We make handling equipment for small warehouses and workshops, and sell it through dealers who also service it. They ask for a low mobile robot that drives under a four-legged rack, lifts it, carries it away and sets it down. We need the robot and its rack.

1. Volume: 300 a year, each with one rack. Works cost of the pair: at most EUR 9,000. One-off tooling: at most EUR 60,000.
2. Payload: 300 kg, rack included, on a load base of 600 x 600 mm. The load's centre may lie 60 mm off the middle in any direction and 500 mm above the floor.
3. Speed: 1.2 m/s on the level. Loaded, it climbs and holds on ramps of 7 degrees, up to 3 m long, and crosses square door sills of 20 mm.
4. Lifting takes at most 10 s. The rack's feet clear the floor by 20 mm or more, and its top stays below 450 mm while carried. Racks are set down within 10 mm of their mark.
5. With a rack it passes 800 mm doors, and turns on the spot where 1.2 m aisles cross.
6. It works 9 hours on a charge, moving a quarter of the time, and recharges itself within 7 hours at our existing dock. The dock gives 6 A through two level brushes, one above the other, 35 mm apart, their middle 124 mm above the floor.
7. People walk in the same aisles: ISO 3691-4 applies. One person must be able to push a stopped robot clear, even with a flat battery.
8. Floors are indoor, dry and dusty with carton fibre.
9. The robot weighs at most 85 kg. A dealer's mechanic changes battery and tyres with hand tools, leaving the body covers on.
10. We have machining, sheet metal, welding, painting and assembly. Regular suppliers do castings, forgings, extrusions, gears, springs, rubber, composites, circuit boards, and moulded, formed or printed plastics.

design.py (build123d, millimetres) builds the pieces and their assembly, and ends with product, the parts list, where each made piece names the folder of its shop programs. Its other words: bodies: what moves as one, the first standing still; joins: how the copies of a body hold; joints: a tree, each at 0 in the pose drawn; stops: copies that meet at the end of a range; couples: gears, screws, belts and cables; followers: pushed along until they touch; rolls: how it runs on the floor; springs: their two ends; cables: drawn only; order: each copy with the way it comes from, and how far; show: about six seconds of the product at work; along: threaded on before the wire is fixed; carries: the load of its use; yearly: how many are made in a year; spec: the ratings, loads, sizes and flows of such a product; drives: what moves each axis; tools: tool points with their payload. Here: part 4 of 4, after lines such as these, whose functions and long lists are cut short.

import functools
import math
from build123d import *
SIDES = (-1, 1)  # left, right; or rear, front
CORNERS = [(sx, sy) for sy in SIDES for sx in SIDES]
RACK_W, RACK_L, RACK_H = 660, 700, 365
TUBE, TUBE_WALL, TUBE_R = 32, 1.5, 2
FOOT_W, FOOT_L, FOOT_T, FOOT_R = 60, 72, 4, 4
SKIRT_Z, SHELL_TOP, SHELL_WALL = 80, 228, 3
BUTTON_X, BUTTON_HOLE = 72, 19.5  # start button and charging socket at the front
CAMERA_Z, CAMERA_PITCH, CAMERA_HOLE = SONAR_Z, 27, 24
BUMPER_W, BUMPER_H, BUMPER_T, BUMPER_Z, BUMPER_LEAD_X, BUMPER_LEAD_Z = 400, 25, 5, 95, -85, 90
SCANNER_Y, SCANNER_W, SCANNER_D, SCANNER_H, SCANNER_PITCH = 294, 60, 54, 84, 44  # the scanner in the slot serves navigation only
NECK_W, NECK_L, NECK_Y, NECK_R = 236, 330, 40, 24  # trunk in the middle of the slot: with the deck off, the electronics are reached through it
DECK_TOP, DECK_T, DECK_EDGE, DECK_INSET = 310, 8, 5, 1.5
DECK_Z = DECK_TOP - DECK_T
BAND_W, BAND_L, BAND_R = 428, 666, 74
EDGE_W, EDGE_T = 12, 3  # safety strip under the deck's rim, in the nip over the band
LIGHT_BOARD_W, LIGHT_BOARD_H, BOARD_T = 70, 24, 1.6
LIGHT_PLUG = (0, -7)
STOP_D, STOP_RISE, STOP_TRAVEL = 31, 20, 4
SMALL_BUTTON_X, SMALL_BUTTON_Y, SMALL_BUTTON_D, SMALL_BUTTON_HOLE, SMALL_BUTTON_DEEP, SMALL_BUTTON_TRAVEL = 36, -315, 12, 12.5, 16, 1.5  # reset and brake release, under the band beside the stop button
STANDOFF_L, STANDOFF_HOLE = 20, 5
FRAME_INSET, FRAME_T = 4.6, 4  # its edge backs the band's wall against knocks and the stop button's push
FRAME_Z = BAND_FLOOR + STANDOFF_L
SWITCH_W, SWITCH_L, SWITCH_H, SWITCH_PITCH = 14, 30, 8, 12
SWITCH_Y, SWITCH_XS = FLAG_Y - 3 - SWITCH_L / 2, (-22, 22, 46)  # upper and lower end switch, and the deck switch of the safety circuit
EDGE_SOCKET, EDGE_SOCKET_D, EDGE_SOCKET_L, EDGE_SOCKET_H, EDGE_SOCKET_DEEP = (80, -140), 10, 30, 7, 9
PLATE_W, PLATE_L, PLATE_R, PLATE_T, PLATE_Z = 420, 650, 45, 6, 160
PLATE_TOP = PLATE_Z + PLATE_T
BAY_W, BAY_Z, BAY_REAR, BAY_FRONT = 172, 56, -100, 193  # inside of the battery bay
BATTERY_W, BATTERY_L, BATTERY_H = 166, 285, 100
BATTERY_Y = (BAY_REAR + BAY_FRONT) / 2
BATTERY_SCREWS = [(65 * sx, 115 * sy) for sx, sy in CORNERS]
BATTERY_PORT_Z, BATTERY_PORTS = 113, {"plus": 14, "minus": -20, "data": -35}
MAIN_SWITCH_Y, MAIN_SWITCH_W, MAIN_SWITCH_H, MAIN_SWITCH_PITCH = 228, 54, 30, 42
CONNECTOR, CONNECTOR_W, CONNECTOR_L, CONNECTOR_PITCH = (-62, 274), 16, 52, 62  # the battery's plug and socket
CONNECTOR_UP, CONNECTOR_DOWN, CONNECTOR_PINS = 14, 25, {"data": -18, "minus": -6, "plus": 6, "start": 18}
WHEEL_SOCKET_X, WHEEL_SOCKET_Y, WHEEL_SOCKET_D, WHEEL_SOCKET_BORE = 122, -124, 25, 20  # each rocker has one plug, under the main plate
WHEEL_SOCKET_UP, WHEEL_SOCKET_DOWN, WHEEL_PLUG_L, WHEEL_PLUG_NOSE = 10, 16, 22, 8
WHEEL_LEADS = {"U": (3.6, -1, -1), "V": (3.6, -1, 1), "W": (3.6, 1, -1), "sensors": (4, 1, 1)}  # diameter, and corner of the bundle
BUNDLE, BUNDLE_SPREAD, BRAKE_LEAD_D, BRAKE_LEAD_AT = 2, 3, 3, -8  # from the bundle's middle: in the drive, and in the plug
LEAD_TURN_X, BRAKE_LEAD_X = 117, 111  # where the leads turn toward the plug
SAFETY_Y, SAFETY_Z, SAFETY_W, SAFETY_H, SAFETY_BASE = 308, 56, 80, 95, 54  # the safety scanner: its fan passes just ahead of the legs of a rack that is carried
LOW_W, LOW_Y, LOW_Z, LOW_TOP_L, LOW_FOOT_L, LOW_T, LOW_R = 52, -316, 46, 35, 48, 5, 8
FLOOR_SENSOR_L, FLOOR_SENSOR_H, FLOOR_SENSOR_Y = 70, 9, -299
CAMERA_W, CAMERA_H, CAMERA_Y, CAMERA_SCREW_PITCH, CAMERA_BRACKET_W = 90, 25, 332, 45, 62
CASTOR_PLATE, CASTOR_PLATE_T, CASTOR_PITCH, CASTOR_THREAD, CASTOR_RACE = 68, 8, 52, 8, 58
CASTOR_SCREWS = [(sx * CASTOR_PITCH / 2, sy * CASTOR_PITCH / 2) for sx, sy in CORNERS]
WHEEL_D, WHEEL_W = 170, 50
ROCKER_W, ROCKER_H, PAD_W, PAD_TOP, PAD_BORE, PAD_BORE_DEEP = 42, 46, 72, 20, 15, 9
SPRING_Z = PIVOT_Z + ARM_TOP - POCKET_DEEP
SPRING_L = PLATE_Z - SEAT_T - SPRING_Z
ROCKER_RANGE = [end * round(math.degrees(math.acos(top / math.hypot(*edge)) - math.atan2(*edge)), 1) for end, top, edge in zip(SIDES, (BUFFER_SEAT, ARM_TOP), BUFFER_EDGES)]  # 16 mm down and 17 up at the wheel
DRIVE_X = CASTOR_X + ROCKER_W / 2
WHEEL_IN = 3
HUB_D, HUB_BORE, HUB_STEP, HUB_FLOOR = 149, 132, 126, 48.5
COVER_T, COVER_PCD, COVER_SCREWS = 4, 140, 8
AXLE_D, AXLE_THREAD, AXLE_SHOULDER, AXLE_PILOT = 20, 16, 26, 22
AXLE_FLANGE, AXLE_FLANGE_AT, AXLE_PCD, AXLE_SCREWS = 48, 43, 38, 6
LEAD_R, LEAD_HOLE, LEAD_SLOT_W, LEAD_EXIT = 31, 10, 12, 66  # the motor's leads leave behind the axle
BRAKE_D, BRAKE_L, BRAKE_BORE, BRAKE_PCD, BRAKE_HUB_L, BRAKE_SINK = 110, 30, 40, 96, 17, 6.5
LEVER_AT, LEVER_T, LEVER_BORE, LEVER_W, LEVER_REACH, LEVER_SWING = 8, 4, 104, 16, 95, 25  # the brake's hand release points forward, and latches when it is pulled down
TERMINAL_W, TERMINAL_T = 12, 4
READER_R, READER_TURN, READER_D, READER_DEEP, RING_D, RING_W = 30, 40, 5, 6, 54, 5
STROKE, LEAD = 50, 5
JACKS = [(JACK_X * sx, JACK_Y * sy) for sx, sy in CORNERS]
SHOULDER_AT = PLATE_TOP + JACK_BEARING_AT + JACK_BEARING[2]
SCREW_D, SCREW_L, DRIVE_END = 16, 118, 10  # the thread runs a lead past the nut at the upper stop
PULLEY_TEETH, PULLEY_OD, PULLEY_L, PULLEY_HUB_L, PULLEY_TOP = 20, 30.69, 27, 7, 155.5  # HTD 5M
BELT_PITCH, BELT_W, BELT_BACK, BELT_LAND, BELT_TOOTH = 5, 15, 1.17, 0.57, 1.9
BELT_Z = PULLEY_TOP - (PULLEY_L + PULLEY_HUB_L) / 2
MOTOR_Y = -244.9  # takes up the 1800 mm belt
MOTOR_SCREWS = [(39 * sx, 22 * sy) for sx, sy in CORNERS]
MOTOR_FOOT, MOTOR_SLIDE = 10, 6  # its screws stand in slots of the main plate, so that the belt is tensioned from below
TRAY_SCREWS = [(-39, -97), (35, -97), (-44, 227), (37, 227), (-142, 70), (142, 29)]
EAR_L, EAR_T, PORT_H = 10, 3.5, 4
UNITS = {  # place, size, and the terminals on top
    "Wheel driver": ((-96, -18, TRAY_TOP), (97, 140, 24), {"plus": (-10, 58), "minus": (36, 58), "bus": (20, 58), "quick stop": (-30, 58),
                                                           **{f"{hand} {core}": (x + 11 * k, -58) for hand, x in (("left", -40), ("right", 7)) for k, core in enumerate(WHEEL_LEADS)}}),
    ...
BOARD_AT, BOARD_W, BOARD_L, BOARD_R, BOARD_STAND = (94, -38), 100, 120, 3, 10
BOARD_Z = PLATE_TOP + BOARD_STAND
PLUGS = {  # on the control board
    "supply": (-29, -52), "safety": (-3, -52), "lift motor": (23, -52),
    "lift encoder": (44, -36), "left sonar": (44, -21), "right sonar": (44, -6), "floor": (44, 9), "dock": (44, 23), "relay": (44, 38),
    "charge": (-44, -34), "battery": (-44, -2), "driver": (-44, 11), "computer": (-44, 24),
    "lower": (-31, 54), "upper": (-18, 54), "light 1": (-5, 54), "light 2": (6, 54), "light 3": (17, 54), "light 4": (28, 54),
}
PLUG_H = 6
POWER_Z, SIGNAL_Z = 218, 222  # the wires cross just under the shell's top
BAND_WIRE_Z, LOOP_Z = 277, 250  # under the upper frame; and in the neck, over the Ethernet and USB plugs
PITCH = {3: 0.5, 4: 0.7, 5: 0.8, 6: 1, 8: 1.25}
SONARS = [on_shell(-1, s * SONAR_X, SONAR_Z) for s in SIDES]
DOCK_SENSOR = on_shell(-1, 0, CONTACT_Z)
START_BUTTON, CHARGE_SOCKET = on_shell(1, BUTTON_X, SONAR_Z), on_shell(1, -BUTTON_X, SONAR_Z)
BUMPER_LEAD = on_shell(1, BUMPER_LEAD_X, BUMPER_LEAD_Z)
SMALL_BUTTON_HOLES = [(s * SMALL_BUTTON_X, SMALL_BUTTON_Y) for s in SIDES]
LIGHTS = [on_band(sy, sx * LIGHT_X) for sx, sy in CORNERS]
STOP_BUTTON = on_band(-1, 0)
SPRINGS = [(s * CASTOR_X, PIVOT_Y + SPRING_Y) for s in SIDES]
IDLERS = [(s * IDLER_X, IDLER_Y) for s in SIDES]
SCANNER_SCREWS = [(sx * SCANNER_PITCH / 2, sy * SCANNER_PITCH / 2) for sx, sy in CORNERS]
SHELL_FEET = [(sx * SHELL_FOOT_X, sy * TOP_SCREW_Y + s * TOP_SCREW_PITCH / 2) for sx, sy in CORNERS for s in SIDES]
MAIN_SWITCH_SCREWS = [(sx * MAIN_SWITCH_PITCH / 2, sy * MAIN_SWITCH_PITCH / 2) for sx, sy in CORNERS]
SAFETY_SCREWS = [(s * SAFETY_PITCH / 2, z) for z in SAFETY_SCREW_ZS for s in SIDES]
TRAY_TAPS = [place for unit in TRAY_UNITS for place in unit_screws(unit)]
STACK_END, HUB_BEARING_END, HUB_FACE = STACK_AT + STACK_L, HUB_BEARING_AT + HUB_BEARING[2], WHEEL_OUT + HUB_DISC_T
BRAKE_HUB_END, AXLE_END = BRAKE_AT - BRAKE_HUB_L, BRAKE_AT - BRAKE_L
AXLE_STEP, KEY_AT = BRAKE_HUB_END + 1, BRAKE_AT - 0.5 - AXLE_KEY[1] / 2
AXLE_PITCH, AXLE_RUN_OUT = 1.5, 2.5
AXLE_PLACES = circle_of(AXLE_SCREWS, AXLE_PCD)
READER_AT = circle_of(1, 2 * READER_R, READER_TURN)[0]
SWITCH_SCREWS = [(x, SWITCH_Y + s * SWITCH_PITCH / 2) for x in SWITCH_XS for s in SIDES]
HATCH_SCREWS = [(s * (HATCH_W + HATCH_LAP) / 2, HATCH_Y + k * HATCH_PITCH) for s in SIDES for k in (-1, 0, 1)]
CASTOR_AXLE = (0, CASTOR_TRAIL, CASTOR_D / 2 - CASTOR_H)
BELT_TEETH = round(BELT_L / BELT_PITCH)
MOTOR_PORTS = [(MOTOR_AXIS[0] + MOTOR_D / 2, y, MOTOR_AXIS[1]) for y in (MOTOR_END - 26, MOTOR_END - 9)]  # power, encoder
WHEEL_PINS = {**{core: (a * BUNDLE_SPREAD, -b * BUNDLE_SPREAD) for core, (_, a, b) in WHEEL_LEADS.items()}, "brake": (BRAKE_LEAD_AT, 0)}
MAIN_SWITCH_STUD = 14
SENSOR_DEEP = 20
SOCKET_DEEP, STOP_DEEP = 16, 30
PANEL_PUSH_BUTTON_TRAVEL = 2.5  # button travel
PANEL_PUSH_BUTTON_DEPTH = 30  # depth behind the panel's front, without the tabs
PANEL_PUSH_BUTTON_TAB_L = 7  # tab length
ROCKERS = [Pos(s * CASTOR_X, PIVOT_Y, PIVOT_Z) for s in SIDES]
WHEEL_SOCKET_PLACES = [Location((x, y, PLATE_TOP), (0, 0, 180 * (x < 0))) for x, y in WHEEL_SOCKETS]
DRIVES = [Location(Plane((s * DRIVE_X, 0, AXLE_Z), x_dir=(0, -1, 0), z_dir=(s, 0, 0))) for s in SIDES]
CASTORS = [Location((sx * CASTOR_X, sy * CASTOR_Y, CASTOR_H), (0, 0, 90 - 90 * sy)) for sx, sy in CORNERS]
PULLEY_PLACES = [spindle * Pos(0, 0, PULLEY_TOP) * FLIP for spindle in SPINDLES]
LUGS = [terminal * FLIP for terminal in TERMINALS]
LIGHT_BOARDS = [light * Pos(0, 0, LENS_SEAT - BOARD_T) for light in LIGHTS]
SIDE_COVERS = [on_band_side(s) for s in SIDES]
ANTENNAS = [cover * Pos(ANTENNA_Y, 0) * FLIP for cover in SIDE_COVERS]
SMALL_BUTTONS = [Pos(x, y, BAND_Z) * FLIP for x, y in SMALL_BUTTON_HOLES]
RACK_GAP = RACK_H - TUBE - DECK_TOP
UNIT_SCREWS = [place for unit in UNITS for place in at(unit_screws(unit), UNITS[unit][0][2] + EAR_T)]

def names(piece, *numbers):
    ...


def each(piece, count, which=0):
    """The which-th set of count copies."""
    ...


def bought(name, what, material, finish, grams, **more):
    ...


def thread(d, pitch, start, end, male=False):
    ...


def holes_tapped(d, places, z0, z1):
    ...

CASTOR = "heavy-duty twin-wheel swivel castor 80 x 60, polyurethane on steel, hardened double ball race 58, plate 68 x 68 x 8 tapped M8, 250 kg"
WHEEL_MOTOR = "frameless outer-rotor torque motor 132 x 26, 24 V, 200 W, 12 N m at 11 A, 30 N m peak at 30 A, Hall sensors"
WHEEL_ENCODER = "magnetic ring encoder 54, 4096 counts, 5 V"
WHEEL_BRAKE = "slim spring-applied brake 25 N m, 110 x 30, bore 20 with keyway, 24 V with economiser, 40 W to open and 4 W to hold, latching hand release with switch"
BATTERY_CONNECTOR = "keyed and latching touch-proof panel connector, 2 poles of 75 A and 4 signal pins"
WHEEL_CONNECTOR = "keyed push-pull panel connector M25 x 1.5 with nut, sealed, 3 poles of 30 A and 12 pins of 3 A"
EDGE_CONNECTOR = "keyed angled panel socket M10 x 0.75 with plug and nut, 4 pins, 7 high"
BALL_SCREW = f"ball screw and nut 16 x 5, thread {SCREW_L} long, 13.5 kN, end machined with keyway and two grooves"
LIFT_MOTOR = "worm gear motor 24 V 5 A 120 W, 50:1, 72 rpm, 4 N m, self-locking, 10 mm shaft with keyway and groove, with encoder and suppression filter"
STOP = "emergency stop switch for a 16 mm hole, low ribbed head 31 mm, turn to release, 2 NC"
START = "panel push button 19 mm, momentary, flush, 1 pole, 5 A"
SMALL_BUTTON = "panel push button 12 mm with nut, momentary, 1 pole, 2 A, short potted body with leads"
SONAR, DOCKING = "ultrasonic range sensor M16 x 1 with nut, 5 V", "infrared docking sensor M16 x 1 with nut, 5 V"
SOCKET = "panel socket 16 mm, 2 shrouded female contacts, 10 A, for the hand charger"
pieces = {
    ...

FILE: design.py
    **bought("Pulley key", "parallel key DIN6885 A 3 x 3 x 20, steel C45", "steel C45", "bright steel", 1.4),
    **bought("Hub seal", "rotary shaft seal 80 x 90 x 5, type A, nbr", "rubber", "black rubber", 14),
    **bought("Rubber buffer", "rubber buffer 20 x 35 with one stud M6 x 6", "rubber", "black rubber", 20, threads=[thread(6, 1, (0, 0, 0), (0, 0, -PLATE_T), True)]),
    **bought("Wheel socket", WHEEL_CONNECTOR, "pa6", "black plastic", 22, threads=[thread(WHEEL_SOCKET_D, 1.5, (0, 0, 0), (0, 0, -WHEEL_SOCKET_DOWN), True)]),
    **bought("Wheel socket nut", WHEEL_CONNECTOR, "brass", "nickel", 9, threads=[thread(WHEEL_SOCKET_D, 1.5, (0, 0, 4), (0, 0, 0))]), **bought("Wheel plug", WHEEL_CONNECTOR, "pa6", "black plastic", 28),
    **bought("Battery socket", BATTERY_CONNECTOR, "pa6", "black plastic", 30), **bought("Battery plug", BATTERY_CONNECTOR, "pa6", "red plastic", 35),
    **bought("Edge socket", EDGE_CONNECTOR, "pa6", "black plastic", 5, threads=[thread(EDGE_SOCKET_D, 0.75, (0, 0, 0), (0, 0, -EDGE_SOCKET_DEEP), True)]),
    **bought("Edge socket nut", EDGE_CONNECTOR, "brass", "nickel", 1.4, threads=[thread(EDGE_SOCKET_D, 0.75, (0, 0, 2.5), (0, 0, 0))]),
    **bought("Band standoff", "male-female hexagon standoff M4 x 20 + 8, 7 across flats, brass", "brass", "brass", 7.2,
             threads=[thread(4, 0.7, (0, 0, -1.05), (0, 0, -8), True), thread(4, 0.7, (0, 0, STANDOFF_L), (0, 0, STANDOFF_L - 8))]),
    **bought("Cable lug", "insulated flat-backed ring lug, hole 3.2, for 2.5 mm2, 27 A", "copper", "blue plastic", 1),
    **bought("Castor plate", CASTOR, "steel", "blackened steel", 360, threads=holes_tapped(CASTOR_THREAD, CASTOR_SCREWS, 0, -CASTOR_PLATE_T)),
    **bought("Castor fork", CASTOR, "steel", "blackened steel", 300), **bought("Castor wheels", CASTOR, "polyurethane", "#15171b plastic", 600),
    **bought("Tyre", "polyurethane tyre 170 x 50, bore 149, to be bonded to its rim", "polyurethane", "black rubber", 320),
    **bought("Wheel motor stator", WHEEL_MOTOR, "laminated silicon steel and copper", "copper", 1450), **bought("Wheel motor rotor", WHEEL_MOTOR, "steel ring with neodymium magnets", "nickel", 490),
    **bought("Wheel brake", WHEEL_BRAKE, "steel and copper", "zinc steel", 1550), **bought("Wheel brake hub", WHEEL_BRAKE, "steel", "blackened steel", 115), **bought("Wheel brake lever", WHEEL_BRAKE, "steel", "zinc steel", 50),
    **bought("Wheel encoder reader", WHEEL_ENCODER, "brass", "nickel", 1.5), **bought("Wheel encoder ring", WHEEL_ENCODER, "bonded ferrite", "black plastic", 7),
    **bought("Ball screw", BALL_SCREW, "bearing steel", "bright steel", 205), **bought("Ball nut", BALL_SCREW, "bearing steel", "grey steel", 220),
    **bought("Pulley", f"timing pulley HTD 5M, 20 teeth, 15 mm belt, bore 10 with keyway, short hub to order, {PULLEY_L} long overall", "aluminium 6061", "aluminium", 41, threads=[thread(4, 0.7, (0, 11.5, PULLEY_HUB_L / 2), (0, DRIVE_END / 2, PULLEY_HUB_L / 2))]),
    **bought("Lift belt", f"timing belt HTD 5M, 15 wide, endless, {BELT_TEETH * BELT_PITCH} long, {BELT_TEETH} teeth", "rubber", "black rubber", 92),
    **bought("Lift motor", LIFT_MOTOR, "steel and zinc die casting", "grey steel", 1900, threads=holes_tapped(5, MOTOR_SCREWS, 0, MOTOR_FOOT)), **bought("Lift motor shaft", LIFT_MOTOR, "steel", "bright steel", 42),
    **bought("Battery", "LiFePO4 battery pack 25.6 V 30 Ah, 768 Wh, with 60 A fuse, protection board, thermistor, CAN and on/off input", "steel case", "#1d4f91 paint", 7500, threads=holes_tapped(5, BATTERY_SCREWS, 0, 9)),
    **bought("Main switch", "battery isolator switch 48 V 100 A", "pa6", "black plastic", 140, threads=holes_tapped(4, MAIN_SWITCH_SCREWS, 0, 11)),
    **bought("Wheel driver", "dual hub servo driver 24 V, 2 x 15 A, 30 A peak, CAN, inrush limiter, quick-stop input and ready contact", "aluminium", "black paint", 430),
    **bought("Contactor", "DC contactor 24 V coil with diode, 60 A, with mirror contact", "pa6", "grey plastic", 130),
    **bought("Fuse block", "through-panel fuse block with lid and minus bus, 32 V: fuses 50 A, 10 A, 10 A, 10 A, 5 A, 5 A", "pa6", "black plastic", 130),
    **bought("Converter", "DC-DC converter 24 V to 12 V, 60 W", "aluminium", "aluminium", 150),
    **bought("Safety relay", "configurable two-channel safety relay 24 V, monitored reset and feedback, inputs for stop button, scanner, deck switch, speed monitor, brake release and two switch strips, outputs that select the scanner's field, three contacts of 8 A, four outputs of 2 A, three NPN open-collector status outputs", "pa6", "yellow plastic", 260),
    **bought("Speed monitor", "safe speed, direction and ramp monitor for two wheels, 24 V 2 W, encoder and Hall signals looped through, module of the safety relay", "pa6", "yellow plastic", 150),
    **bought("Computer", "fanless navigation computer 12 V 20 W, with Ethernet, USB and CAN", "aluminium", "grey paint", 620),
    **bought("Router", "4G and Wi-Fi router 12 V 4 W", "aluminium", "black paint", 120),
    **bought("Charge relay", "power relay 24 V coil, 30 A", "pa6", "black plastic", 45),
    **bought("Laser scanner", "2D navigation lidar, 25 m, 12 V 4 W, Ethernet", "aluminium and polycarbonate", "black plastic", 250, threads=holes_tapped(4, SCANNER_SCREWS, 0, 9)),
    **bought("Safety scanner", "safety laser scanner to IEC 61496 type 3, 80 x 80 x 95, 24 V (17 to 30) 6 W, protective field 3 m, 70 ms, 16 switched field sets, two 24 V safety outputs", "aluminium and polycarbonate", "black plastic", 800,
             threads=[thread(5, PITCH[5], (x, -SAFETY_W / 2, z - SAFETY_Z), (x, 8 - SAFETY_W / 2, z - SAFETY_Z)) for x, z in SAFETY_SCREWS]),
    **bought("Depth camera", "stereo depth camera, USB, 5 V 2 W", "aluminium", "black paint", 75, threads=holes_tapped(3, [(s * CAMERA_SCREW_PITCH / 2, 0) for s in SIDES], 0, 5)),
    **bought("Floor sensor", "floor tag reader 5 V", "abs", "#101114 plastic", 40),
    **bought("End switch", "inductive proximity switch, flat, 4 mm range, NPN, 5 to 30 V", "pbt", "orange plastic", 10),
    **bought("Deck switch", "inductive safety proximity switch, flat, 4 mm range, 24 V, two safety outputs", "pbt", "yellow plastic", 10),
    **bought("Sonar", SONAR, "abs", "#dfe2e6 plastic", 8, threads=[thread(16, 1, (0, 0, 0), (0, 0, -SENSOR_DEEP), True)]),
    **bought("Sonar nut", SONAR, "pa6", "grey plastic", 1, threads=[thread(16, 1, (0, 0, 3), (0, 0, 0))]),
    **bought("Dock sensor", DOCKING, "brass", "chrome", 12, threads=[thread(16, 1, (0, 0, 0), (0, 0, -SENSOR_DEEP), True)]),
    **bought("Dock sensor nut", DOCKING, "brass", "nickel", 3, threads=[thread(16, 1, (0, 0, 3), (0, 0, 0))]),
    **bought("Safety edge", "self-adhesive pressure-sensitive safety strip 12 x 3, cut to shape, four wires", "rubber", "black rubber", 85),
    **bought("Bumper strip", f"self-adhesive bumper switch strip {BUMPER_H} x {BUMPER_T}, cut to length, four wires", "rubber", "black rubber", 55),
    **bought("Antenna", "self-adhesive 4G and Wi-Fi antenna", "FR4", "black plastic", 3),
    **bought("Emergency stop body", STOP, "pa6", "black plastic", 10, threads=[thread(16, 1, (0, 0, 0), (0, 0, -12), True)]),
    **bought("Emergency stop head", STOP, "pa6", "#c0161a plastic", 6), **bought("Emergency stop nut", STOP, "pa6", "grey plastic", 1.5, threads=[thread(16, 1, (0, 0, 4), (0, 0, 0))]),
    **bought("Start button body", START, "stainless steel 304", "stainless steel", 21.6, threads=[thread(19, 1, (0, 0, 0), (0, 0, -16), True)]),
    **bought("Start button", START, "stainless steel 304", "stainless steel", 3.6),
    **bought("Start button nut", START, "nickel brass", "nickel", 4.2, threads=[thread(19, 1, (0, 0, -2), (0, 0, -5))]),
    **bought("Small button body", SMALL_BUTTON, "nickel brass", "nickel", 5, threads=[thread(SMALL_BUTTON_D, 0.75, (0, 0, 0), (0, 0, -9), True)]),
    **bought("Reset button", SMALL_BUTTON, "pa6", "blue plastic", 0.3), **bought("Release button", SMALL_BUTTON, "pa6", "yellow plastic", 0.3),
    **bought("Small button nut", SMALL_BUTTON, "nickel brass", "nickel", 1.5, threads=[thread(SMALL_BUTTON_D, 0.75, (0, 0, 2.5), (0, 0, 0))]),
    **bought("Charge socket", SOCKET, "brass", "nickel", 12, threads=[thread(16, 1, (0, 0, 0), (0, 0, -SOCKET_DEEP), True)]),
    **bought("Charge socket nut", SOCKET, "brass", "nickel", 3, threads=[thread(16, 1, (0, 0, 3), (0, 0, 0))]),
}
pieces["Axle"]["threads"] = [thread(AXLE_THREAD, AXLE_PITCH, (0, 0, AXLE_END), (0, 0, AXLE_STEP - AXLE_RUN_OUT), True), *holes_tapped(5, AXLE_PLACES, HUB_FLOOR, AXLE_FLANGE_AT)]
for name in ("Deck screw", "Shell screw"):
    pieces[name]["finish"] = "stainless steel"

HANDS = ("left", "right")
PLACES = ("rear left", "rear right", "front left", "front right")
X, Y, Z, DOWNWARD = [1, 0, 0], [0, 1, 0], [0, 0, 1], [0, 0, -1]
RACK = [*each("Rack side", 2), *each("Rack end", 2), "Rack cross tube-1", *each("Rack bar", 6), *each("Rack leg", 4), *each("Rack rail", 2), *each("Rack foot", 4)]


def point(place, x=0, y=0, z=0):
    return (place * Pos(x, y, z)).position


def way(place, x=0, y=0, z=1):
    return list(point(place, x, y, z) - place.position)


def put(what, source=Z, travel=60):
    return {"put": [what] if isinstance(what, str) else what, "from": source, "travel": travel}


def group(name, first, *steps):
    return {"group": name, "steps": [{"put": [first] if isinstance(first, str) else first}, *steps]}


bodies = {
    "chassis": ["Main plate-1"],
    "deck": ["Deck-1", "Safety edge-1", "Lift flag-1", *each("Flag screw", 2), *each("Deck screw", 16), *each("Post cap", 4), *each("Cap screw", 16), *each("Post", 4), *each("Ball nut", 4), *each("Nut screw with thread lock", 16)],
    "lift motor shaft": ["Lift motor shaft-1", "Pulley-5", "Pulley key-5", "Pulley circlip-5", "Pulley set screw with thread lock-5"],
    "stop head": ["Emergency stop head-1"],
    "start button": ["Start button-1"],
    "reset button": ["Reset button-1"],
    "release button": ["Release button-1"],
    "rack": RACK,
}
joints = [
    {"name": "lift", "type": "slide", "on": "chassis", "moves": "deck", "at": [0, 0, DECK_Z], "axis": Z, "range": [0, STROKE]},
    {"name": "lift motor", "type": "hinge", "on": "chassis", "moves": "lift motor shaft", "at": [0, MOTOR_Y, BELT_Z], "axis": Z},
    {"name": "rack", "type": "slide", "on": "chassis", "moves": "rack", "at": [0, 0, RACK_H - TUBE], "axis": Z, "range": [0, STROKE - RACK_GAP], "loose": True},
    {"name": "stop button", "type": "slide", "on": "chassis", "moves": "stop head", "at": list(STOP_BUTTON.position), "axis": way(STOP_BUTTON, z=-1), "range": [0, STOP_TRAVEL], "holds_by": ["Emergency stop head-1", "Emergency stop body-1"]},
    {"name": "start button", "type": "slide", "on": "chassis", "moves": "start button", "at": list(START_BUTTON.position), "axis": way(START_BUTTON, z=-1), "range": [0, PANEL_PUSH_BUTTON_TRAVEL]},
    *[{"name": name, "type": "slide", "on": "chassis", "moves": name, "at": list(place.position), "axis": Z, "range": [0, SMALL_BUTTON_TRAVEL]} for name, place in zip(("reset button", "release button"), SMALL_BUTTONS)],
]
# The controller ends the stroke, by end switches and encoder; these metal stops lie OVERRUN further on
stops = [{"joint": "lift", "at": 0, "between": ["Post cap-1", "Upper frame-1"]}, {"joint": "lift", "at": STROKE, "between": ["Post-1", "Column-1"]}]
couples = [{"follows": "rear left screw", "drive": "lift", "ratio": -360 / LEAD, "between": ["Ball screw-1", "Ball nut-1"], "unit": True},
           {"follows": "lift motor", "drive": "rear left screw", "between": ["Pulley-5", "Pulley-1"], "belt": "Lift belt-1"}]
# MIG welds on chassis and rack; MS polymer adhesive on the covers and lenses; retaining compound on the motor's rings; polyurethane adhesive under the tyres
joins = [
    *[[name, "Main plate-1", "weld"] for name in (*each("Side wall", 2), *each("Cross wall", 2), *each("Castor stool", 2))],
    *[[name, f"Side wall-{n}", "weld"] for n in (1, 2) for name in (*each("Cross wall", 2), f"Pivot saddle-{n}")],
    *[["Nose plate-1", stool, "weld"] for stool in each("Castor stool", 2)], *[[cap, "Pivot shaft-1", "clamp"] for cap in each("Pivot cap", 2)],
    *[[side, name, "weld"] for side in each("Rack side", 2) for name in (*each("Rack end", 2), "Rack cross tube-1")],
    *[[bar, name, "weld"] for k in (0, 1) for bar in each("Rack bar", 3, k) for name in (f"Rack end-{k + 1}", "Rack cross tube-1")],
    *[[f"Rack leg-{k + 1}", name, "weld"] for k in range(4) for name in (f"Rack side-{k % 2 + 1}", f"Rack end-{k // 2 + 1}", f"Rack rail-{k % 2 + 1}", f"Rack foot-{k + 1}")],
    *[[name, "Shell-1", "glue"] for name in (*each("Shell boss", 4), "Bumper strip-1")], ["Safety edge-1", "Deck-1", "glue"],
    *[[name, "Band-1", "glue"] for name in ("Neck-1", *each("Light lens", 4), *each("Side cover", 2))], *[[f"Antenna-{n}", f"Side cover-{n}", "glue"] for n in (1, 2)],
    *[[name, "Electronics tray-1", "press"] for name in each("Board standoff", 4)],
    ["Pulley circlip-5", "Lift motor shaft-1", "snap"],
]
springs, drives, rolling, build_rockers, hang_rockers, build_jacks, build_idlers = [], [], [], [], [], [], []


def fit_pulley(n):
    place = PULLEY_PLACES[n - 1]
    return [put(f"Pulley key-{n}", way(place, 1, 0, 0), 12), put(f"Pulley-{n}", DOWNWARD, 40), put(f"Pulley circlip-{n}", DOWNWARD, 10), put(f"Pulley set screw with thread lock-{n}", way(place, 0, 1, 0), 12)]


for k, ((sx, sy), place) in enumerate(zip(CORNERS, PLACES)):
    n = k + 1
    bodies[f"{place} castor fork"], bodies[f"{place} castor wheels"] = [f"Castor fork-{n}"], [f"Castor wheels-{n}"]
    bodies[f"{place} screw"] = [f"{piece}-{n}" for piece in ("Ball screw", "Spindle circlip", "Jack bearing inner ring", "Pulley", "Pulley key", "Pulley circlip", "Pulley set screw with thread lock")]
    joints += [
        {"name": f"{place} swivel", "type": "hinge", "on": f"{HANDS[k]} rocker" if sy < 0 else "chassis", "moves": f"{place} castor fork", "at": list(CASTORS[k].position), "axis": Z},
        {"name": f"{place} castor", "type": "hinge", "on": f"{place} castor fork", "moves": f"{place} castor wheels", "at": list(point(CASTORS[k], *CASTOR_AXLE)), "axis": X},
        {"name": f"{place} screw", "type": "hinge", "on": "chassis", "moves": f"{place} screw", "at": [*JACKS[k], SHOULDER_AT], "axis": Z},
    ]
    rolling.append([f"{place} castor", f"Castor wheels-{n}"])
    if k:
        couples.append({"follows": f"{place} screw", "drive": "rear left screw", "between": [f"Pulley-{n}", "Pulley-1"], "belt": "Lift belt-1"})
    joins += [[f"Jack bearing outer ring-{n}", f"Bearing block-{n}", "press"], [f"Jack bearing inner ring-{n}", f"Ball screw-{n}", "press"], [f"Jack circlip-{n}", f"Bearing block-{n}", "snap"], [f"Guide bush-{n}", f"Column-{n}", "press"],
              [f"Spindle circlip-{n}", f"Ball screw-{n}", "snap"], [f"Pulley circlip-{n}", f"Ball screw-{n}", "snap"]]
    build_jacks += [
        group(f"spindle {n}", [f"Ball screw-{n}", f"Ball nut-{n}"], put(f"Post-{n}", Z, 105), put(each("Nut screw with thread lock", 4, k), DOWNWARD, 20)),
        group(f"column {n}", f"Column-{n}", put(f"Guide bush-{n}", Z, 35)),
        group(f"jack {n}", f"Bearing block-{n}", put([f"Jack bearing inner ring-{n}", f"Jack bearing outer ring-{n}"], Z, 30), put(f"Jack circlip-{n}", Z, 15), put(f"@spindle {n}", Z, 60),
              put(f"Spindle circlip-{n}", DOWNWARD, 40), *fit_pulley(n), put(f"@column {n}", Z, 130)),
        put(f"@jack {n}", Z, 50), put(each("Jack screw", 4, k), Z, 25),
    ]

for k, (s, hand) in enumerate(zip(SIDES, HANDS)):
    n, out, inward = k + 1, [s, 0, 0], [-s, 0, 0]
    bearing, brake = [f"Hub bearing {part} ring-{n}" for part in ("inner", "outer")], [f"Wheel brake-{n}", f"Wheel brake hub-{n}", f"Wheel brake lever-{n}"]
    wheel_screws, hub_screws = each("Wheel screw with thread lock", AXLE_SCREWS, k), each("Hub screw with thread lock", COVER_SCREWS, k)
    carrier_screws, brake_screws = each("Carrier screw with thread lock", 4, k), each("Brake screw with thread lock", 4, k)
    idler_rings = [[f"Idler bearing {part} ring-{2 * k + j}" for part in ("inner", "outer")] for j in (1, 2)]
    bodies[f"{hand} rocker"] = [*(f"{piece}-{n}" for piece in ("Rocker", "Stator carrier", "Hub circlip", "Wheel motor stator", "Wheel encoder reader", "Brake plate", "Castor plate")),
                                bearing[1], brake[0], *carrier_screws, *brake_screws, *each("Pivot bush", 2, k), *each("Rear castor screw with thread lock", 4, k)]
    bodies[f"{hand} wheel"] = [*(f"{piece}-{n}" for piece in ("Hub", "Hub cover", "Tyre", "Wheel motor rotor", "Wheel encoder ring", "Hub seal", "Axle", "Axle spacer", "Axle key", "Axle washer", "Axle nut with thread lock")),
                               bearing[0], brake[1], *wheel_screws, *hub_screws]
    bodies[f"{hand} idler"], bodies[f"{hand} brake lever"] = [f"Idler-{n}", idler_rings[0][1], idler_rings[1][1]], [brake[2]]
    joints[1:1] = [
        {"name": f"{hand} rocker", "type": "hinge", "on": "chassis", "moves": f"{hand} rocker", "at": list(ROCKERS[k].position), "axis": X, "range": ROCKER_RANGE, "holds_by": "load"},
        {"name": f"{hand} wheel", "type": "hinge", "on": f"{hand} rocker", "moves": f"{hand} wheel", "at": list(point(DRIVES[k], z=WHEEL_IN + WHEEL_W / 2)), "axis": X},
        {"name": f"{hand} brake lever", "type": "hinge", "on": f"{hand} rocker", "moves": f"{hand} brake lever", "at": list(point(DRIVES[k], z=AXLE_END + LEVER_AT + LEVER_T / 2)), "axis": X, "range": [-LEVER_SWING, 0], "holds_by": [brake[2], brake[0]]},
        {"name": f"{hand} idler", "type": "hinge", "on": "chassis", "moves": f"{hand} idler", "at": [*IDLERS[k], BELT_Z], "axis": Z},
    ]
    stops += [{"joint": f"{hand} rocker", "at": swing, "between": [f"Rocker-{n}", f"Rubber buffer-{n + 1 + end}"]} for end, swing in zip(SIDES, ROCKER_RANGE)]
    couples.append({"follows": f"{hand} idler", "drive": "rear left screw", "between": [f"Idler-{n}", "Pulley-1"], "belt": "Lift belt-1", "crossed": True})
    springs.append({"copy": f"Rocker spring-{n}", "from": [f"{hand} rocker", [*SPRINGS[k], SPRING_Z]], "to": ["chassis", [*SPRINGS[k], SPRING_Z + SPRING_L]]})
    drives.append({"joint": f"{hand} wheel", "by": [f"Wheel motor stator-{n}", f"Wheel motor rotor-{n}"], "rated": 12, "peak": 30, "speed": 810, "brake": True})  # 1.2 m/s
    rolling.append([f"{hand} wheel", f"Tyre-{n}"])
    joins += [
        [bearing[0], f"Axle-{n}", "press"], [f"Hub circlip-{n}", f"Stator carrier-{n}", "snap"], [f"Hub seal-{n}", f"Hub cover-{n}", "press"],
        [f"Wheel motor stator-{n}", f"Stator carrier-{n}", "glue"], [f"Wheel encoder reader-{n}", f"Stator carrier-{n}", "glue"],
        [f"Wheel motor rotor-{n}", f"Hub-{n}", "glue"], [f"Wheel encoder ring-{n}", f"Axle-{n}", "glue"], [f"Tyre-{n}", f"Hub-{n}", "glue"],
        *[[bush, f"Rocker-{n}", "press"] for bush in each("Pivot bush", 2, k)], [f"Pivot circlip-{n}", "Pivot shaft-1", "snap"],
        *[[rings[1], f"Idler-{n}", "press"] for rings in idler_rings],
    ]
    build_idlers += [
        group(f"idler {n}", f"Idler-{n}", put(idler_rings[1], DOWNWARD, 25), put(idler_rings[0], DOWNWARD, 15), put(f"Idler stud-{n}", Z, 30)),
        put(f"@idler {n}", DOWNWARD, 120), put(f"Idler washer-{n}", DOWNWARD, 90), put(f"Idler screw with thread lock-{n}", DOWNWARD, 90),
    ]
    build_rockers += [
        group(f"{hand} hub", f"Hub-{n}", put(f"Tyre-{n}", out, 55), put(f"Wheel motor rotor-{n}", inward, 45)),
        group(f"{hand} cover", f"Hub cover-{n}", put(f"Hub seal-{n}", inward, 15)),
        # While the axle is pressed in, a sleeve through the carrier's bore backs the bearing's inner ring; two studs in the axle's flange guide the hub's magnets over the stator
        group(f"{hand} drive", f"Stator carrier-{n}", put(bearing, out, 35), put(f"Hub circlip-{n}", out, 15), put(f"Wheel motor stator-{n}", out, 40), put(f"Wheel encoder reader-{n}", out, 15),
              put(f"Axle-{n}", out, 135), put(f"Wheel encoder ring-{n}", out, 15), put(f"@{hand} hub", out, 55), put(wheel_screws, out, 15), put(f"@{hand} cover", inward, 90), put(hub_screws, inward, 15)),
        group(f"{hand} rocker", f"Rocker-{n}", put(f"Pivot bush-{2 * k + 1}", [-1, 0, 0], 25), put(f"Pivot bush-{2 * k + 2}", X, 25), put(f"@{hand} drive", out, 85),
              put(f"Brake plate-{n}", inward, 45), put(carrier_screws, inward, 65), put(f"Axle spacer-{n}", inward, 100), put(f"Axle key-{n}", [0, -1, 0], 20),
              put(brake, inward, 35), put(brake_screws, inward, 35), put(f"Axle washer-{n}", inward, 20), put(f"Axle nut with thread lock-{n}", inward, 20),
              put([f"Castor {part}-{n}" for part in ("plate", "fork", "wheels")], DOWNWARD, 40), put(each("Rear castor screw with thread lock", 4, k), Z, 25)),
    ]
    hang_rockers += [put(f"@{hand} rocker", out, 80), put(f"Pivot shim-{n}", out, 20), put(f"Pivot circlip-{n}", out, 20), put(f"Rocker spring-{n}", Z, 20)]

drives.append({"joint": "lift", "by": ["Lift motor-1", "Lift motor shaft-1"], "rated": 4000, "peak": 5500, "speed": 6, "brake": True})  # there is no separate brake: the self-locking worm holds the load
REARWARD = [0, -1, 0]
TRAY_UNIT_SCREWS = len(TRAY_TAPS)

order = [
    {"put": ["Main plate-1"]},
    put(each("Side wall", 2), DOWNWARD, 20), put("Pivot saddle-1", [-1, 0, 0], 20), put("Pivot saddle-2", X, 20), put(each("Cross wall", 2), DOWNWARD, 120), put(each("Castor stool", 2), DOWNWARD, 20), put("Nose plate-1", Y, 40),
    *[put([f"Castor {part}-{n}" for part in ("plate", "fork", "wheels")], DOWNWARD, 60) for n in (3, 4)], put(each("Front castor screw with thread lock", 8), Z, 80),
    put(each("Wheel socket", 2), Z, 25), put(each("Wheel socket nut", 2), DOWNWARD, 25), put(each("Rubber buffer", 4), DOWNWARD, 110), put(each("Spring seat", 2), DOWNWARD, 110), put(each("Seat screw", 2), DOWNWARD, 110),
    *build_jacks,
    put(["Lift motor-1", "Lift motor shaft-1"], Z, 140), put(each("Motor screw", 4), DOWNWARD, 110), *fit_pulley(5),
    {"put": ["Lift belt-1"], "in_place": "wound"},  # endless, looped on slack with the four nuts level, and tensioned by sliding the motor once the idlers are in
    *build_idlers,
    *build_rockers, group("bogie", "Pivot shaft-1", *hang_rockers),
    put("@bogie", DOWNWARD, 170), put(each("Pivot cap", 2), DOWNWARD, 50), put(each("Pivot screw with thread lock", 4), DOWNWARD, 50),  # the chassis's weight squeezes the springs as it is lowered onto the shaft
    *[{"put": [f"Wheel plug-{n}"], "path": [[0, 0, -WHEEL_PLUG_NOSE - 2], [-7 * s, 30, 0], [0, 0, -140]]} for n, s in enumerate(SIDES, 1)],
    put(each("Wheel arch", 2), Z, 40), put(each("Arch screw", 4), Z, 40),
    put("Low bracket-1", DOWNWARD, 170), put(each("Low bracket screw", 2), DOWNWARD, 170), put("Floor sensor-1", DOWNWARD), put(each("Sensor screw", 2), DOWNWARD),
    put(each("Shell bracket", 4), Z, 130), put(each("Bracket screw with thread lock", len(SHELL_FEET))),
    group("camera", "Camera bracket-1", put("Depth camera-1", Y, 20), put(each("Camera screw", 2), REARWARD, 35)),
    put("Scanner riser-1"), put("Laser scanner-1"), put(each("Scanner screw", 2), DOWNWARD), put("@camera", Y), put(each("Scanner screw", 2, 1), DOWNWARD),
    group("safety scanner", "Scanner bracket-1", put("Safety scanner-1", Y, 20), put(each("Safety scanner screw with thread lock", 4), REARWARD, 40)),
    put("@safety scanner", DOWNWARD, 170), put(names("Safety scanner screw with thread lock", 5, 6), DOWNWARD, 120),
    put("Battery socket-1", Z, 20), put(each("Connector screw", 2), Z, 20),
    group("battery", "Battery tray-1", put("Battery-1"), put(each("Battery screw with thread lock", 4), DOWNWARD, 15), put("Main switch-1"), put(each("Switch screw", 4), DOWNWARD, 25)),  # wired on the bench, up to its plug
    put("@battery", DOWNWARD, 170), put(each("Battery screw with thread lock", 4, 1), DOWNWARD, 60), put("Battery plug-1", DOWNWARD, 120),
    group("electronics", "Electronics tray-1", put(each("Board standoff", 4), DOWNWARD, 15), put("Control board-1"), put(each("Board screw", 4)),
          put(["Wheel driver-1", *each("Contactor", 2), "Speed monitor-1", "Converter-1", "Safety relay-1", "Computer-1", "Router-1"]), put(each("Unit screw", TRAY_UNIT_SCREWS))),
    put("@electronics", Z, 140), put(each("Tray screw", len(TRAY_SCREWS))), put(["Charge relay-1", "Fuse block-1"]), put(names("Unit screw", *range(TRAY_UNIT_SCREWS + 1, len(UNIT_SCREWS) + 1))),
    group("shell", "Shell-1", put(each("Shell boss", 4), DOWNWARD, 150), put([*each("Contact bar", 2), *each("Sonar", 2), "Dock sensor-1"], way(DOCK_SENSOR), 30),
          put("Contact insulator-1", way(DOCK_SENSOR, z=-1), 30), put([*each("Contact screw", 4), *each("Sonar nut", 2), "Dock sensor nut-1"], way(DOCK_SENSOR, z=-1), 25),
          put(each("Cable lug", 2), way(DOCK_SENSOR, z=-1), 20), put(each("Lug screw", 2), way(DOCK_SENSOR, z=-1), 20),
          put(["Start button body-1", "Start button-1"], way(START_BUTTON), 45), put("Start button nut-1", way(START_BUTTON, z=-1), 40), put("Charge socket-1", way(CHARGE_SOCKET), 25), put("Charge socket nut-1", way(CHARGE_SOCKET, z=-1), 20), put("Bumper strip-1", Y, 25)),
    put("@shell", Z, 220), put(each("Well screw", 4), Z, 70), put(each("Shell screw", 8), Z, 15),
    group("frame", "Upper frame-1", put("Edge socket-1", Z, 15), put("Edge socket nut-1", DOWNWARD, 15), put(each("Band standoff", 8), DOWNWARD, 15), put([*each("End switch", 2), "Deck switch-1"], DOWNWARD, 25), put(each("End switch screw", len(SWITCH_SCREWS)), DOWNWARD, 20)),
    group("band", "Band-1", put("Neck-1", Z, 80), *[put(f"{piece}-{k + 1}", way(light, z=-1), 25) for k, light in enumerate(LIGHTS) for piece in ("Light lens", "Light board")],
          *[put(each("Lens screw", 2, k), way(light, z=-1), 15) for k, light in enumerate(LIGHTS)],
          put(["Emergency stop body-1", "Emergency stop head-1"], way(STOP_BUTTON), 40), put("Emergency stop nut-1", way(STOP_BUTTON, z=-1), 35),
          put(["Small button body-1", "Reset button-1"], DOWNWARD, 25), put(["Small button body-2", "Release button-1"], DOWNWARD, 25), put(each("Small button nut", 2), Z, 40),
          *[put(f"{piece}-{k + 1}", way(place), 20) for piece, places in (("Side cover", SIDE_COVERS), ("Antenna", ANTENNAS)) for k, place in enumerate(places)], put("@frame", Z, 40), put(each("Band screw", 8), DOWNWARD, 15)),
    put("@band", Z, 50), put(each("Frame screw", 16), Z, 20),
    put("Service cover-1", Z, 20), put(each("Cover screw", len(HATCH_SCREWS)), Z, 15),  # once the band's leads are plugged in through the neck
    put(each("Post cap", 4), Z, 20), put(each("Cap screw", 16), Z, 20),  # the caps are set to the deck's holes with a template before their screws are tightened
    group("deck", "Deck-1", put("Safety edge-1", DOWNWARD, 10), put("Lift flag-1", DOWNWARD, 20), put(each("Flag screw", 2), DOWNWARD, 15)),
    put("@deck", Z, 80), put(each("Deck screw", 16), Z, 20),  # the safety edge's lead is plugged in on the frame as the deck comes down
    group("rack", "Rack cross tube-1", put(each("Rack side", 2), Z, 40), put(each("Rack bar", 6), Z, 40), put(each("Rack end", 2), Z, 40), put(each("Rack leg", 4), DOWNWARD, 20), put(each("Rack rail", 2), DOWNWARD, 170), put(each("Rack foot", 4), DOWNWARD, 20)),
    put("@rack", Z, 380),
]


# ---- Cables

def lead(d, colour, *corners, bodies=()):
    """A cable along straight runs between corners, with round bends; bodies names what carries its first corners."""
    corners, radius, through = [Vector(c) for c in corners], 3.4 * d, []
    carriers = [*bodies, *["chassis"] * len(corners)]
    runs = [(b - a).normalized() for a, b in zip(corners, corners[1:])]
    for corner, before, after, body in zip(corners, runs[:1] + runs, runs + runs[-1:], carriers):
        back = radius * math.tan(math.radians(before.get_angle(after)) / 2)
        ends = [(corner - before * back, before), (corner + after * back, after)] if back > 0.5 else [(corner, after)]
        through += [[body, [round(c, 2) for c in place], [round(c, 4) for c in heading]] for place, heading in ends]
    return {"d": d, "finish": f"{colour} rubber", "through": through}


def port(unit, name, level=SIGNAL_Z):
    """A unit's terminal, and the corner above it."""
    (x, y, z), (_, _, high), ports = UNITS[unit]
    return [(x + ports[name][0], y + ports[name][1], z) for z in (z + high + PORT_H, level)]


def plug(name, level=SIGNAL_Z):
    return [(BOARD_AT[0] + PLUGS[name][0], BOARD_AT[1] + PLUGS[name][1], z) for z in (BOARD_Z + BOARD_T + PLUG_H, level)]


def to(end):
    return end[::-1]


def rise(x, y, *levels):
    return [(x, y, z) for z in levels]


def power(d, colour, start, end):
    return lead(d, colour, *port(*start, POWER_Z), *to(port(*end, POWER_Z)))


def behind(place, deep, run, x=0, y=0):
    """The back of a fitting in a wall, and a corner further in."""
    return [point(place, x, y, -deep), point(place, x, y, -deep - run)]


def climb(start, level=SIGNAL_Z):
    return [*start, (start[-1].X, start[-1].Y, level)]


def up_the_neck(x, y):
    return rise(x, y, SIGNAL_Z, LOOP_Z)


def battery_port(name, y):
    return [(BATTERY_PORTS[name], along, BATTERY_PORT_Z) for along in (BATTERY_Y + BATTERY_L / 2 + 2, y)]


def battery_pin(name, level):
    """A pin of the battery's plug under the main plate, or of its socket above, and the corner beyond it."""
    return rise(CONNECTOR[0], CONNECTOR[1] + CONNECTOR_PINS[name], PLATE_Z - CONNECTOR_DOWN if level < PLATE_Z else PLATE_TOP + CONNECTOR_UP, level)


def scanner_port(x):
    return climb([Vector(x, SCANNER_BACK - run, 192) for run in (0, 16)])


def switch_lead(x, colour, aside, end):
    """From a switch under the upper frame, round the flag and down the neck."""
    back = SWITCH_Y - SWITCH_L / 2
    return lead(2.5, colour, *[(x, back - run, FRAME_Z - SWITCH_H / 2) for run in (0, 14)], *[(aside, y, BAND_WIRE_Z) for y in (back - 14, NECK_REAR)], *to(end))


def motor_port(k, run):
    start = Vector(MOTOR_PORTS[k]) + (0, MOTOR_Y, PLATE_TOP)
    return [start, start + (run, 0, 0)]


def to_wheel_plug(k, core, start):
    """In a free loop beside the rocker, and up into the plug."""
    x, y, z = point(WHEEL_SOCKET_PLACES[k], *WHEEL_PINS[core], -WHEEL_SOCKET_DOWN - WHEEL_PLUG_L)
    return [*start, *rise(x, y, start[-1].Z - 10, z)]


def from_wheel_socket(k, core, end):
    return [*climb([point(WHEEL_SOCKET_PLACES[k], *WHEEL_PINS[core], WHEEL_SOCKET_UP)], POWER_Z), *to(port(*end, POWER_Z))]


def wheel_leads(k, core):
    """From the stator's terminals, through the carrier and along the rocker's slot to the plug; and on from the socket."""
    d, a, b = WHEEL_LEADS[core]
    corners = [(LEAD_R, STACK_END - a * BUNDLE), (LEAD_R, -ROCKER_W / 2), (LEAD_EXIT, -ROCKER_W / 2), (LEAD_EXIT, LEAD_TURN_X - DRIVE_X)]
    start = [point(DRIVES[k], x + a * BUNDLE, b * BUNDLE, z + a * BUNDLE) for x, z in corners]
    colour, end = ("grey", ("Speed monitor", f"{HANDS[k]} in")) if core == "sensors" else ("black", ("Wheel driver", f"{HANDS[k]} {core}"))
    return [lead(d, colour, *to_wheel_plug(k, core, start), bodies=[f"{HANDS[k]} rocker"] * 4), lead(d, colour, *from_wheel_socket(k, core, end))]


def brake_leads(k):
    """For the coil, and for the hand lever's switch."""
    start = [point(DRIVES[k], BRAKE_D / 2 + run, 0, BRAKE_LEAD_X - DRIVE_X) for run in (0, 14)]
    return [lead(BRAKE_LEAD_D, "yellow", *to_wheel_plug(k, "brake", start), bodies=[f"{HANDS[k]} rocker"] * 2), lead(BRAKE_LEAD_D, "yellow", *from_wheel_socket(k, "brake", ("Safety relay", f"{HANDS[k]} brake")))]


def reader_lead(k):
    reader, terminal = Vector(*READER_AT, STACK_END + TERMINAL_T / 2), Vector(LEAD_R + 2, TERMINAL_W / 2, STACK_END + TERMINAL_T / 2)
    start = reader + (terminal - reader).normalized() * READER_D / 2
    return lead(1.5, "grey", point(DRIVES[k], *start), point(DRIVES[k], *terminal), bodies=[f"{HANDS[k]} rocker"] * 2)


def edge_lead():
    """It lies in a loose S between deck and frame, which straightens as the deck rises."""
    (x, y), rim = EDGE_SOCKET, BAND_W / 2 - DECK_INSET - EDGE_W
    cable = lead(2.5, "yellow", *[(x + EDGE_SOCKET_L + run, y, FRAME_Z + FRAME_T + EDGE_SOCKET_H / 2) for run in (25, 0)])
    cable["through"][:0] = [["deck", [rim - run, 30, DECK_Z - EDGE_T / 2], [-1, 0, 0]] for run in (0, 12)]
    return cable


STUD_TOP = BAY_Z + MAIN_SWITCH_H + 8
LUG_END, SCANNER_BACK = 17, SCANNER_Y - SCANNER_W / 2
PAST_PLATE, PAST_BAY = PLATE_L / 2 + 8, BAY_FRONT + 17
BEHIND_FAN, OVER_FAN, BEHIND_MOTOR = SAFETY_Y - 14, PLATE_Z - 10, MOTOR_Y - 45  # leads keep out of the safety scanner's view, and off the lift motor
NECK_REAR, NECK_FRONT = NECK_Y - NECK_L / 2 + 35, NECK_Y + NECK_L / 2 - 35  # where leads turn inside the neck

# Rails
#   25.6 V battery, with its own 60 A fuse -> main switch -> battery plug and socket -> fuse block (6 mm2). Its fuses feed:
#     50 A  drives: first and second contactor in series -> wheel driver (6 mm2)
#     10 A  control board; the lift bridge's supply passes out through an 8 A contact of the safety relay and back (1.5 mm2)
#     10 A  charging contacts, through the charge relay, which closes only when docked (2.5 mm2)
#     10 A  socket of the hand charger (1.5 mm2)
#      5 A  converter
#      5 A  safety relay, which feeds both contactor coils, both wheel brakes, the safety scanner, the speed monitor and the deck switch
#   12 V, 5 A from the converter: computer, router, laser scanner
#   5 V, 1.5 A from the control board: sonars, dock and floor sensors, end switches, lift encoder, lights
# Loads and inputs
#   wheel motors (11 A, 30 A peak): wheel driver, by three single cores of 2.5 mm2 each; Hall sensors and encoder share a fourth lead, looped through the speed monitor
#   lift motor (5 A, limited to 7 A by the controller) and its encoder: bridge on the control board; the worm is its brake
#   safety scanner (supply, two safety outputs, field select): safety relay, which picks the field by the speed monitor's reading and the deck switch
#     length ahead of the bumper: 1.4 m to 1.2 m/s, 0.7 m to 0.6 m/s, 0.4 m to 0.3 m/s, 0.2 m to 0.1 m/s
#     width, deck down: 670, or 540 to 0.3 m/s, which passes between the rack's legs (596); deck up: 860, or 660 to 0.3 m/s, for doors. The carried rack lies behind the fan
#     a broken field has the wheel driver brake at 1.1 m/s2 and closes the brakes at standstill; it leaves the lift alone. 2 s after it clears, the robot beeps and drives on by itself
#   speed monitor: safety relay. It watches that ramp, and holds backward travel and turning on the spot to 0.1 m/s. If the wheels are too fast for 0.1 s, the relay trips:
#     with a failed driver the robot stands within 0.25 s x 1.2 m/s + 0.66 m = 0.96 m; the rest of the field is for wear, the scanner's tolerance and a foot
#     ahead of its ankle. Laden, the robot takes slopes over 3 degrees at 0.1 m/s
#   stop button (two channels) and bumper strip: safety relay, which trips. A trip cuts the lift, drops both contactors and closes the brakes at once; the computer stays on
#   the deck's safety edge: safety relay. It opens only the bridge's lowering side and tells the control board, which raises the deck again
#   the safety relay's status (reset, edge, trip): three open collectors to the control board, which pulls them up to 3.3 V
#   start button: the battery's on/off input alone; a press switches the robot on, and five seconds switch it off
#   reset button, at the rear and outside every field: safety relay, which ends a trip only at a press, and only if both contactors' mirror contacts show them open
#   release button, beside it: safety relay. While the stop button is in, one press opens the brakes, so that the robot can be pushed; the next, or 0.3 m/s, closes them
#   laser scanner (Ethernet) and camera (USB): computer; antennas: router
#   CAN joins computer, control board, wheel driver and battery
# Each line is a cable with all its cores. Cables that run together are laced into looms and tied down; the ties and the small plugs aren't drawn
cables = [
    lead(5, "red", *battery_port("plus", MAIN_SWITCH_Y), (MAIN_SWITCH_STUD, MAIN_SWITCH_Y, STUD_TOP)),
    lead(5, "red", *rise(-MAIN_SWITCH_STUD, MAIN_SWITCH_Y, STUD_TOP, BATTERY_PORT_Z), (CONNECTOR[0] + 10, MAIN_SWITCH_Y + 12, BATTERY_PORT_Z), *to(battery_pin("plus", BATTERY_PORT_Z))),
    lead(5, "black", *battery_port("minus", PAST_BAY), *to(battery_pin("minus", BATTERY_PORT_Z))),
    lead(4, "grey", *battery_port("data", PAST_BAY), *to(battery_pin("data", BATTERY_PORT_Z))),
    *[lead(5, colour, *battery_pin(pole, POWER_Z), *to(port("Fuse block", pole, POWER_Z))) for pole, colour in (("plus", "red"), ("minus", "black"))],
    lead(3, "grey", *battery_pin("data", SIGNAL_Z), *to(plug("battery"))),
    power(5, "red", ("Fuse block", "drives"), ("First contactor", "in")),
    power(4.5, "red", ("First contactor", "out"), ("Second contactor", "in")),
    power(5, "red", ("Second contactor", "out"), ("Wheel driver", "plus")),
    power(5, "black", ("Fuse block", "drives minus"), ("Wheel driver", "minus")),
    power(4, "black", ("Fuse block", "converter"), ("Converter", "in")),
    power(4, "black", ("Fuse block", "safety"), ("Safety relay", "supply")),
    *[power(3, "yellow", ("Safety relay", which + suffix), (f"{which.capitalize()} contactor", terminal)) for which in ("first", "second") for suffix, terminal in (("", "coil"), (" mirror", "mirror"))],
    power(3, "yellow", ("Safety relay", "quick stop"), ("Wheel driver", "quick stop")),
    power(4, "yellow", ("Safety relay", "monitor"), ("Speed monitor", "link")),
    *[power(4, "grey", ("Speed monitor", f"{hand} out"), ("Wheel driver", f"{hand} sensors")) for hand in HANDS],
    power(3.5, "black", ("Converter", "computer"), ("Computer", "supply")),
    power(3, "black", ("Converter", "router"), ("Router", "supply")),
    lead(3.5, "red", *port("Charge relay", "out", POWER_Z), *[(x, BEHIND_MOTOR, POWER_Z) for x in (-50, 45)], *to(port("Fuse block", "charge", POWER_Z))),
    lead(4.5, "black", *port("Fuse block", "board", POWER_Z), *to(plug("supply", POWER_Z))),
    lead(4.5, "yellow", *port("Safety relay", "lift", POWER_Z), *to(plug("safety", POWER_Z))),
    lead(4, "yellow", *port("Safety relay", "board"), *to(plug("relay"))),
    lead(4.5, "black", *motor_port(0, 22), *to(plug("lift motor"))),
    lead(3, "grey", *motor_port(1, 16), *to(plug("lift encoder"))),
    lead(4, "blue", *port("Computer", "router", LOOP_Z), *to(port("Router", "computer", LOOP_Z))),
    lead(3, "grey", *port("Computer", "bus"), *to(plug("computer"))),
    lead(3, "grey", *port("Wheel driver", "bus"), *to(plug("driver"))),
    lead(3, "yellow", *port("Charge relay", "coil"), (-40, -108, SIGNAL_Z), *to(plug("charge"))),
    lead(3, "black", *scanner_port(-14), *to(port("Converter", "scanner"))),
    lead(4.5, "yellow", *[(x, BEHIND_FAN, SAFETY_Z + 25) for x in (SAFETY_W / 2, 58)], (88, BEHIND_FAN, OVER_FAN), *rise(92, PAST_PLATE, OVER_FAN, POWER_Z), (50, SCANNER_BACK - 10, POWER_Z), *to(port("Safety relay", "scanner", POWER_Z))),
    lead(4, "blue", *scanner_port(14), *up_the_neck(38, NECK_FRONT), *to(port("Computer", "scanner", LOOP_Z))),
    lead(3.5, "black", *[(x, CAMERA_Y + 6, z) for x, z in ((CAMERA_W / 2, CAMERA_Z), (57, CAMERA_Z), (57, 212))], (57, SCANNER_BACK - 10, SIGNAL_Z), *up_the_neck(28, NECK_FRONT), *to(port("Computer", "camera", LOOP_Z))),
    lead(2.5, "yellow", BUMPER_LEAD.position, *rise(BUMPER_LEAD_X, BEHIND_FAN, BUMPER_LEAD_Z, OVER_FAN), *rise(BUMPER_LEAD_X, PAST_PLATE, OVER_FAN, SIGNAL_Z - 8), (-46, SCANNER_BACK - 10, SIGNAL_Z), *to(port("Safety relay", "bumper"))),
    lead(2.5, "grey", *climb(behind(START_BUTTON, PANEL_PUSH_BUTTON_DEPTH + PANEL_PUSH_BUTTON_TAB_L, 14)), *[(s * 45, PAST_PLATE, SIGNAL_Z) for s in (1, -1)], *to(battery_pin("start", SIGNAL_Z))),
    lead(4.5, "black", *climb(behind(CHARGE_SOCKET, SOCKET_DEEP, 24), POWER_Z), (-BUTTON_X, SCANNER_BACK - 30, POWER_Z), (-46, -20, POWER_Z), (46, -104, POWER_Z), *to(port("Fuse block", "socket", POWER_Z))),
    *[lead(3.5, colour, point(lug, -LUG_END, 0, 2.5), *past, (past[0].X, -PAST_PLATE, POWER_Z), *via, *to(port(*end, POWER_Z)))
      for lug, colour, reach, via, end in zip(LUGS, ("black", "red"), (44, 30), ([(50, BEHIND_MOTOR - 6, POWER_Z)], []), (("Fuse block", "charge minus"), ("Charge relay", "in")))
      for past in [[point(lug, -reach, 0, 2.5), Vector(point(lug, -reach).X, -PAST_PLATE, point(lug).Z + 30)]]],
    *[lead(3, "grey", *climb(behind(sonar, SENSOR_DEEP, 14)), (x, -PAST_PLATE + 50, SIGNAL_Z), (x, -150, SIGNAL_Z), *to(plug(f"{hand} sonar"))) for sonar, hand, x in zip(SONARS, HANDS, (58, 62))],
    lead(2.5, "grey", *climb(behind(DOCK_SENSOR, SENSOR_DEEP, 11)), (54, -PAST_PLATE + 50, SIGNAL_Z), (54, -150, SIGNAL_Z), *to(plug("dock"))),
    lead(2.5, "grey", *rise(0, FLOOR_SENSOR_Y - FLOOR_SENSOR_L / 2 + 8, LOW_Z, SKIRT_Z), *rise(34, -PAST_PLATE, PLATE_Z - 10, SIGNAL_Z), (66, -PAST_PLATE + 40, SIGNAL_Z), (66, -150, SIGNAL_Z), *to(plug("floor"))),
    lead(3.5, "yellow", *behind(STOP_BUTTON, STOP_DEEP, 20, y=-4), *[(-80, y, BAND_WIRE_Z) for y in (-180, NECK_REAR)], *to(port("Safety relay", "stop", BAND_WIRE_Z))),
    *[lead(1.6, colour, *behind(board, PLUG_H, 22, LIGHT_PLUG[0] - sy * pin, LIGHT_PLUG[1]), (sx * 100 + pin, NECK_FRONT if sy > 0 else NECK_REAR, BAND_WIRE_Z),
           *rise(top[0] + pin - 14, top[1] + 20 * sy, BAND_WIRE_Z, top[2]), *[(x + pin, y, z) for x, y, z in (top, end)])
      for k, (board, (sx, sy)) in enumerate(zip(LIGHT_BOARDS, CORNERS)) for end, top in [plug(f"light {k + 1}", SIGNAL_Z - 8)] for pin, colour in zip(SIDES, ("red", "black"))],
    *[lead(2.5, "yellow", *[(x, y + run, BAND_WIRE_Z) for run in (5.5, 65)], *[(-76 + 4 * k, along, BAND_WIRE_Z) for along in (-180, NECK_REAR)], *to(port("Safety relay", end, BAND_WIRE_Z)))
      for k, ((x, y), end) in enumerate(zip(SMALL_BUTTON_HOLES, ("reset", "release")))],
    switch_lead(SWITCH_XS[0], "grey", -62, plug("upper", BAND_WIRE_Z)), switch_lead(SWITCH_XS[1], "grey", 62, plug("lower", BAND_WIRE_Z)), switch_lead(SWITCH_XS[2], "yellow", 66, port("Safety relay", "deck", BAND_WIRE_Z)),
    *[lead(2, "black", *behind(antenna, -4, -20), *to(port("Router", hand, antenna.position.Z))) for antenna, hand in zip(ANTENNAS, HANDS)],
    *[cable for k in range(2) for core in WHEEL_LEADS for cable in wheel_leads(k, core)],
    *[cable for k in range(2) for cable in (*brake_leads(k), reader_lead(k))],
    edge_lead(),
    lead(2.5, "yellow", *rise(*EDGE_SOCKET, FRAME_Z + FRAME_T - EDGE_SOCKET_DEEP, BAND_WIRE_Z - 4), (70, NECK_REAR, BAND_WIRE_Z - 4), *to(port("Safety relay", "edge", BAND_WIRE_Z - 4))),
]

product = {
    "name": "Shelf-lifting transport mobile robot",
    "yearly": 300,
    "pieces": pieces,
    "bodies": bodies,
    "joins": joins,
    "joints": joints,
    "stops": stops,
    "couples": couples,
    "followers": [{"joint": "rack", "between": ["Rack cross tube-1", "Deck-1"], "toward": -1}],
    "springs": springs,
    "drives": drives,
    "rolls": {"along": Y, "wheels": rolling},
    "tools": [{"on": "Deck-1", "at": [0, 0, DECK_TOP], "payload_kg": 300}],
    "carries": [{"on": ["Deck-1"], "newtons": 2943}],
    "cables": cables,
    "order": order,
    "show": [{"move": {"lift": STROKE}, "seconds": 2}, {"light": True, "move": {"roll": 500}, "seconds": 1.5}, {"move": {"roll": 0}, "seconds": 1.5}, {"move": {"lift": 0}, "seconds": 2}],
    # 72 kg of robot, and an estimated 11 kg of rack
    "spec": {"size": [RACK_W + FOOT_W - TUBE, 740, RACK_H], "grams": 83000, "volts": 25.6, "watts": 80, "run_hours": 9},
}
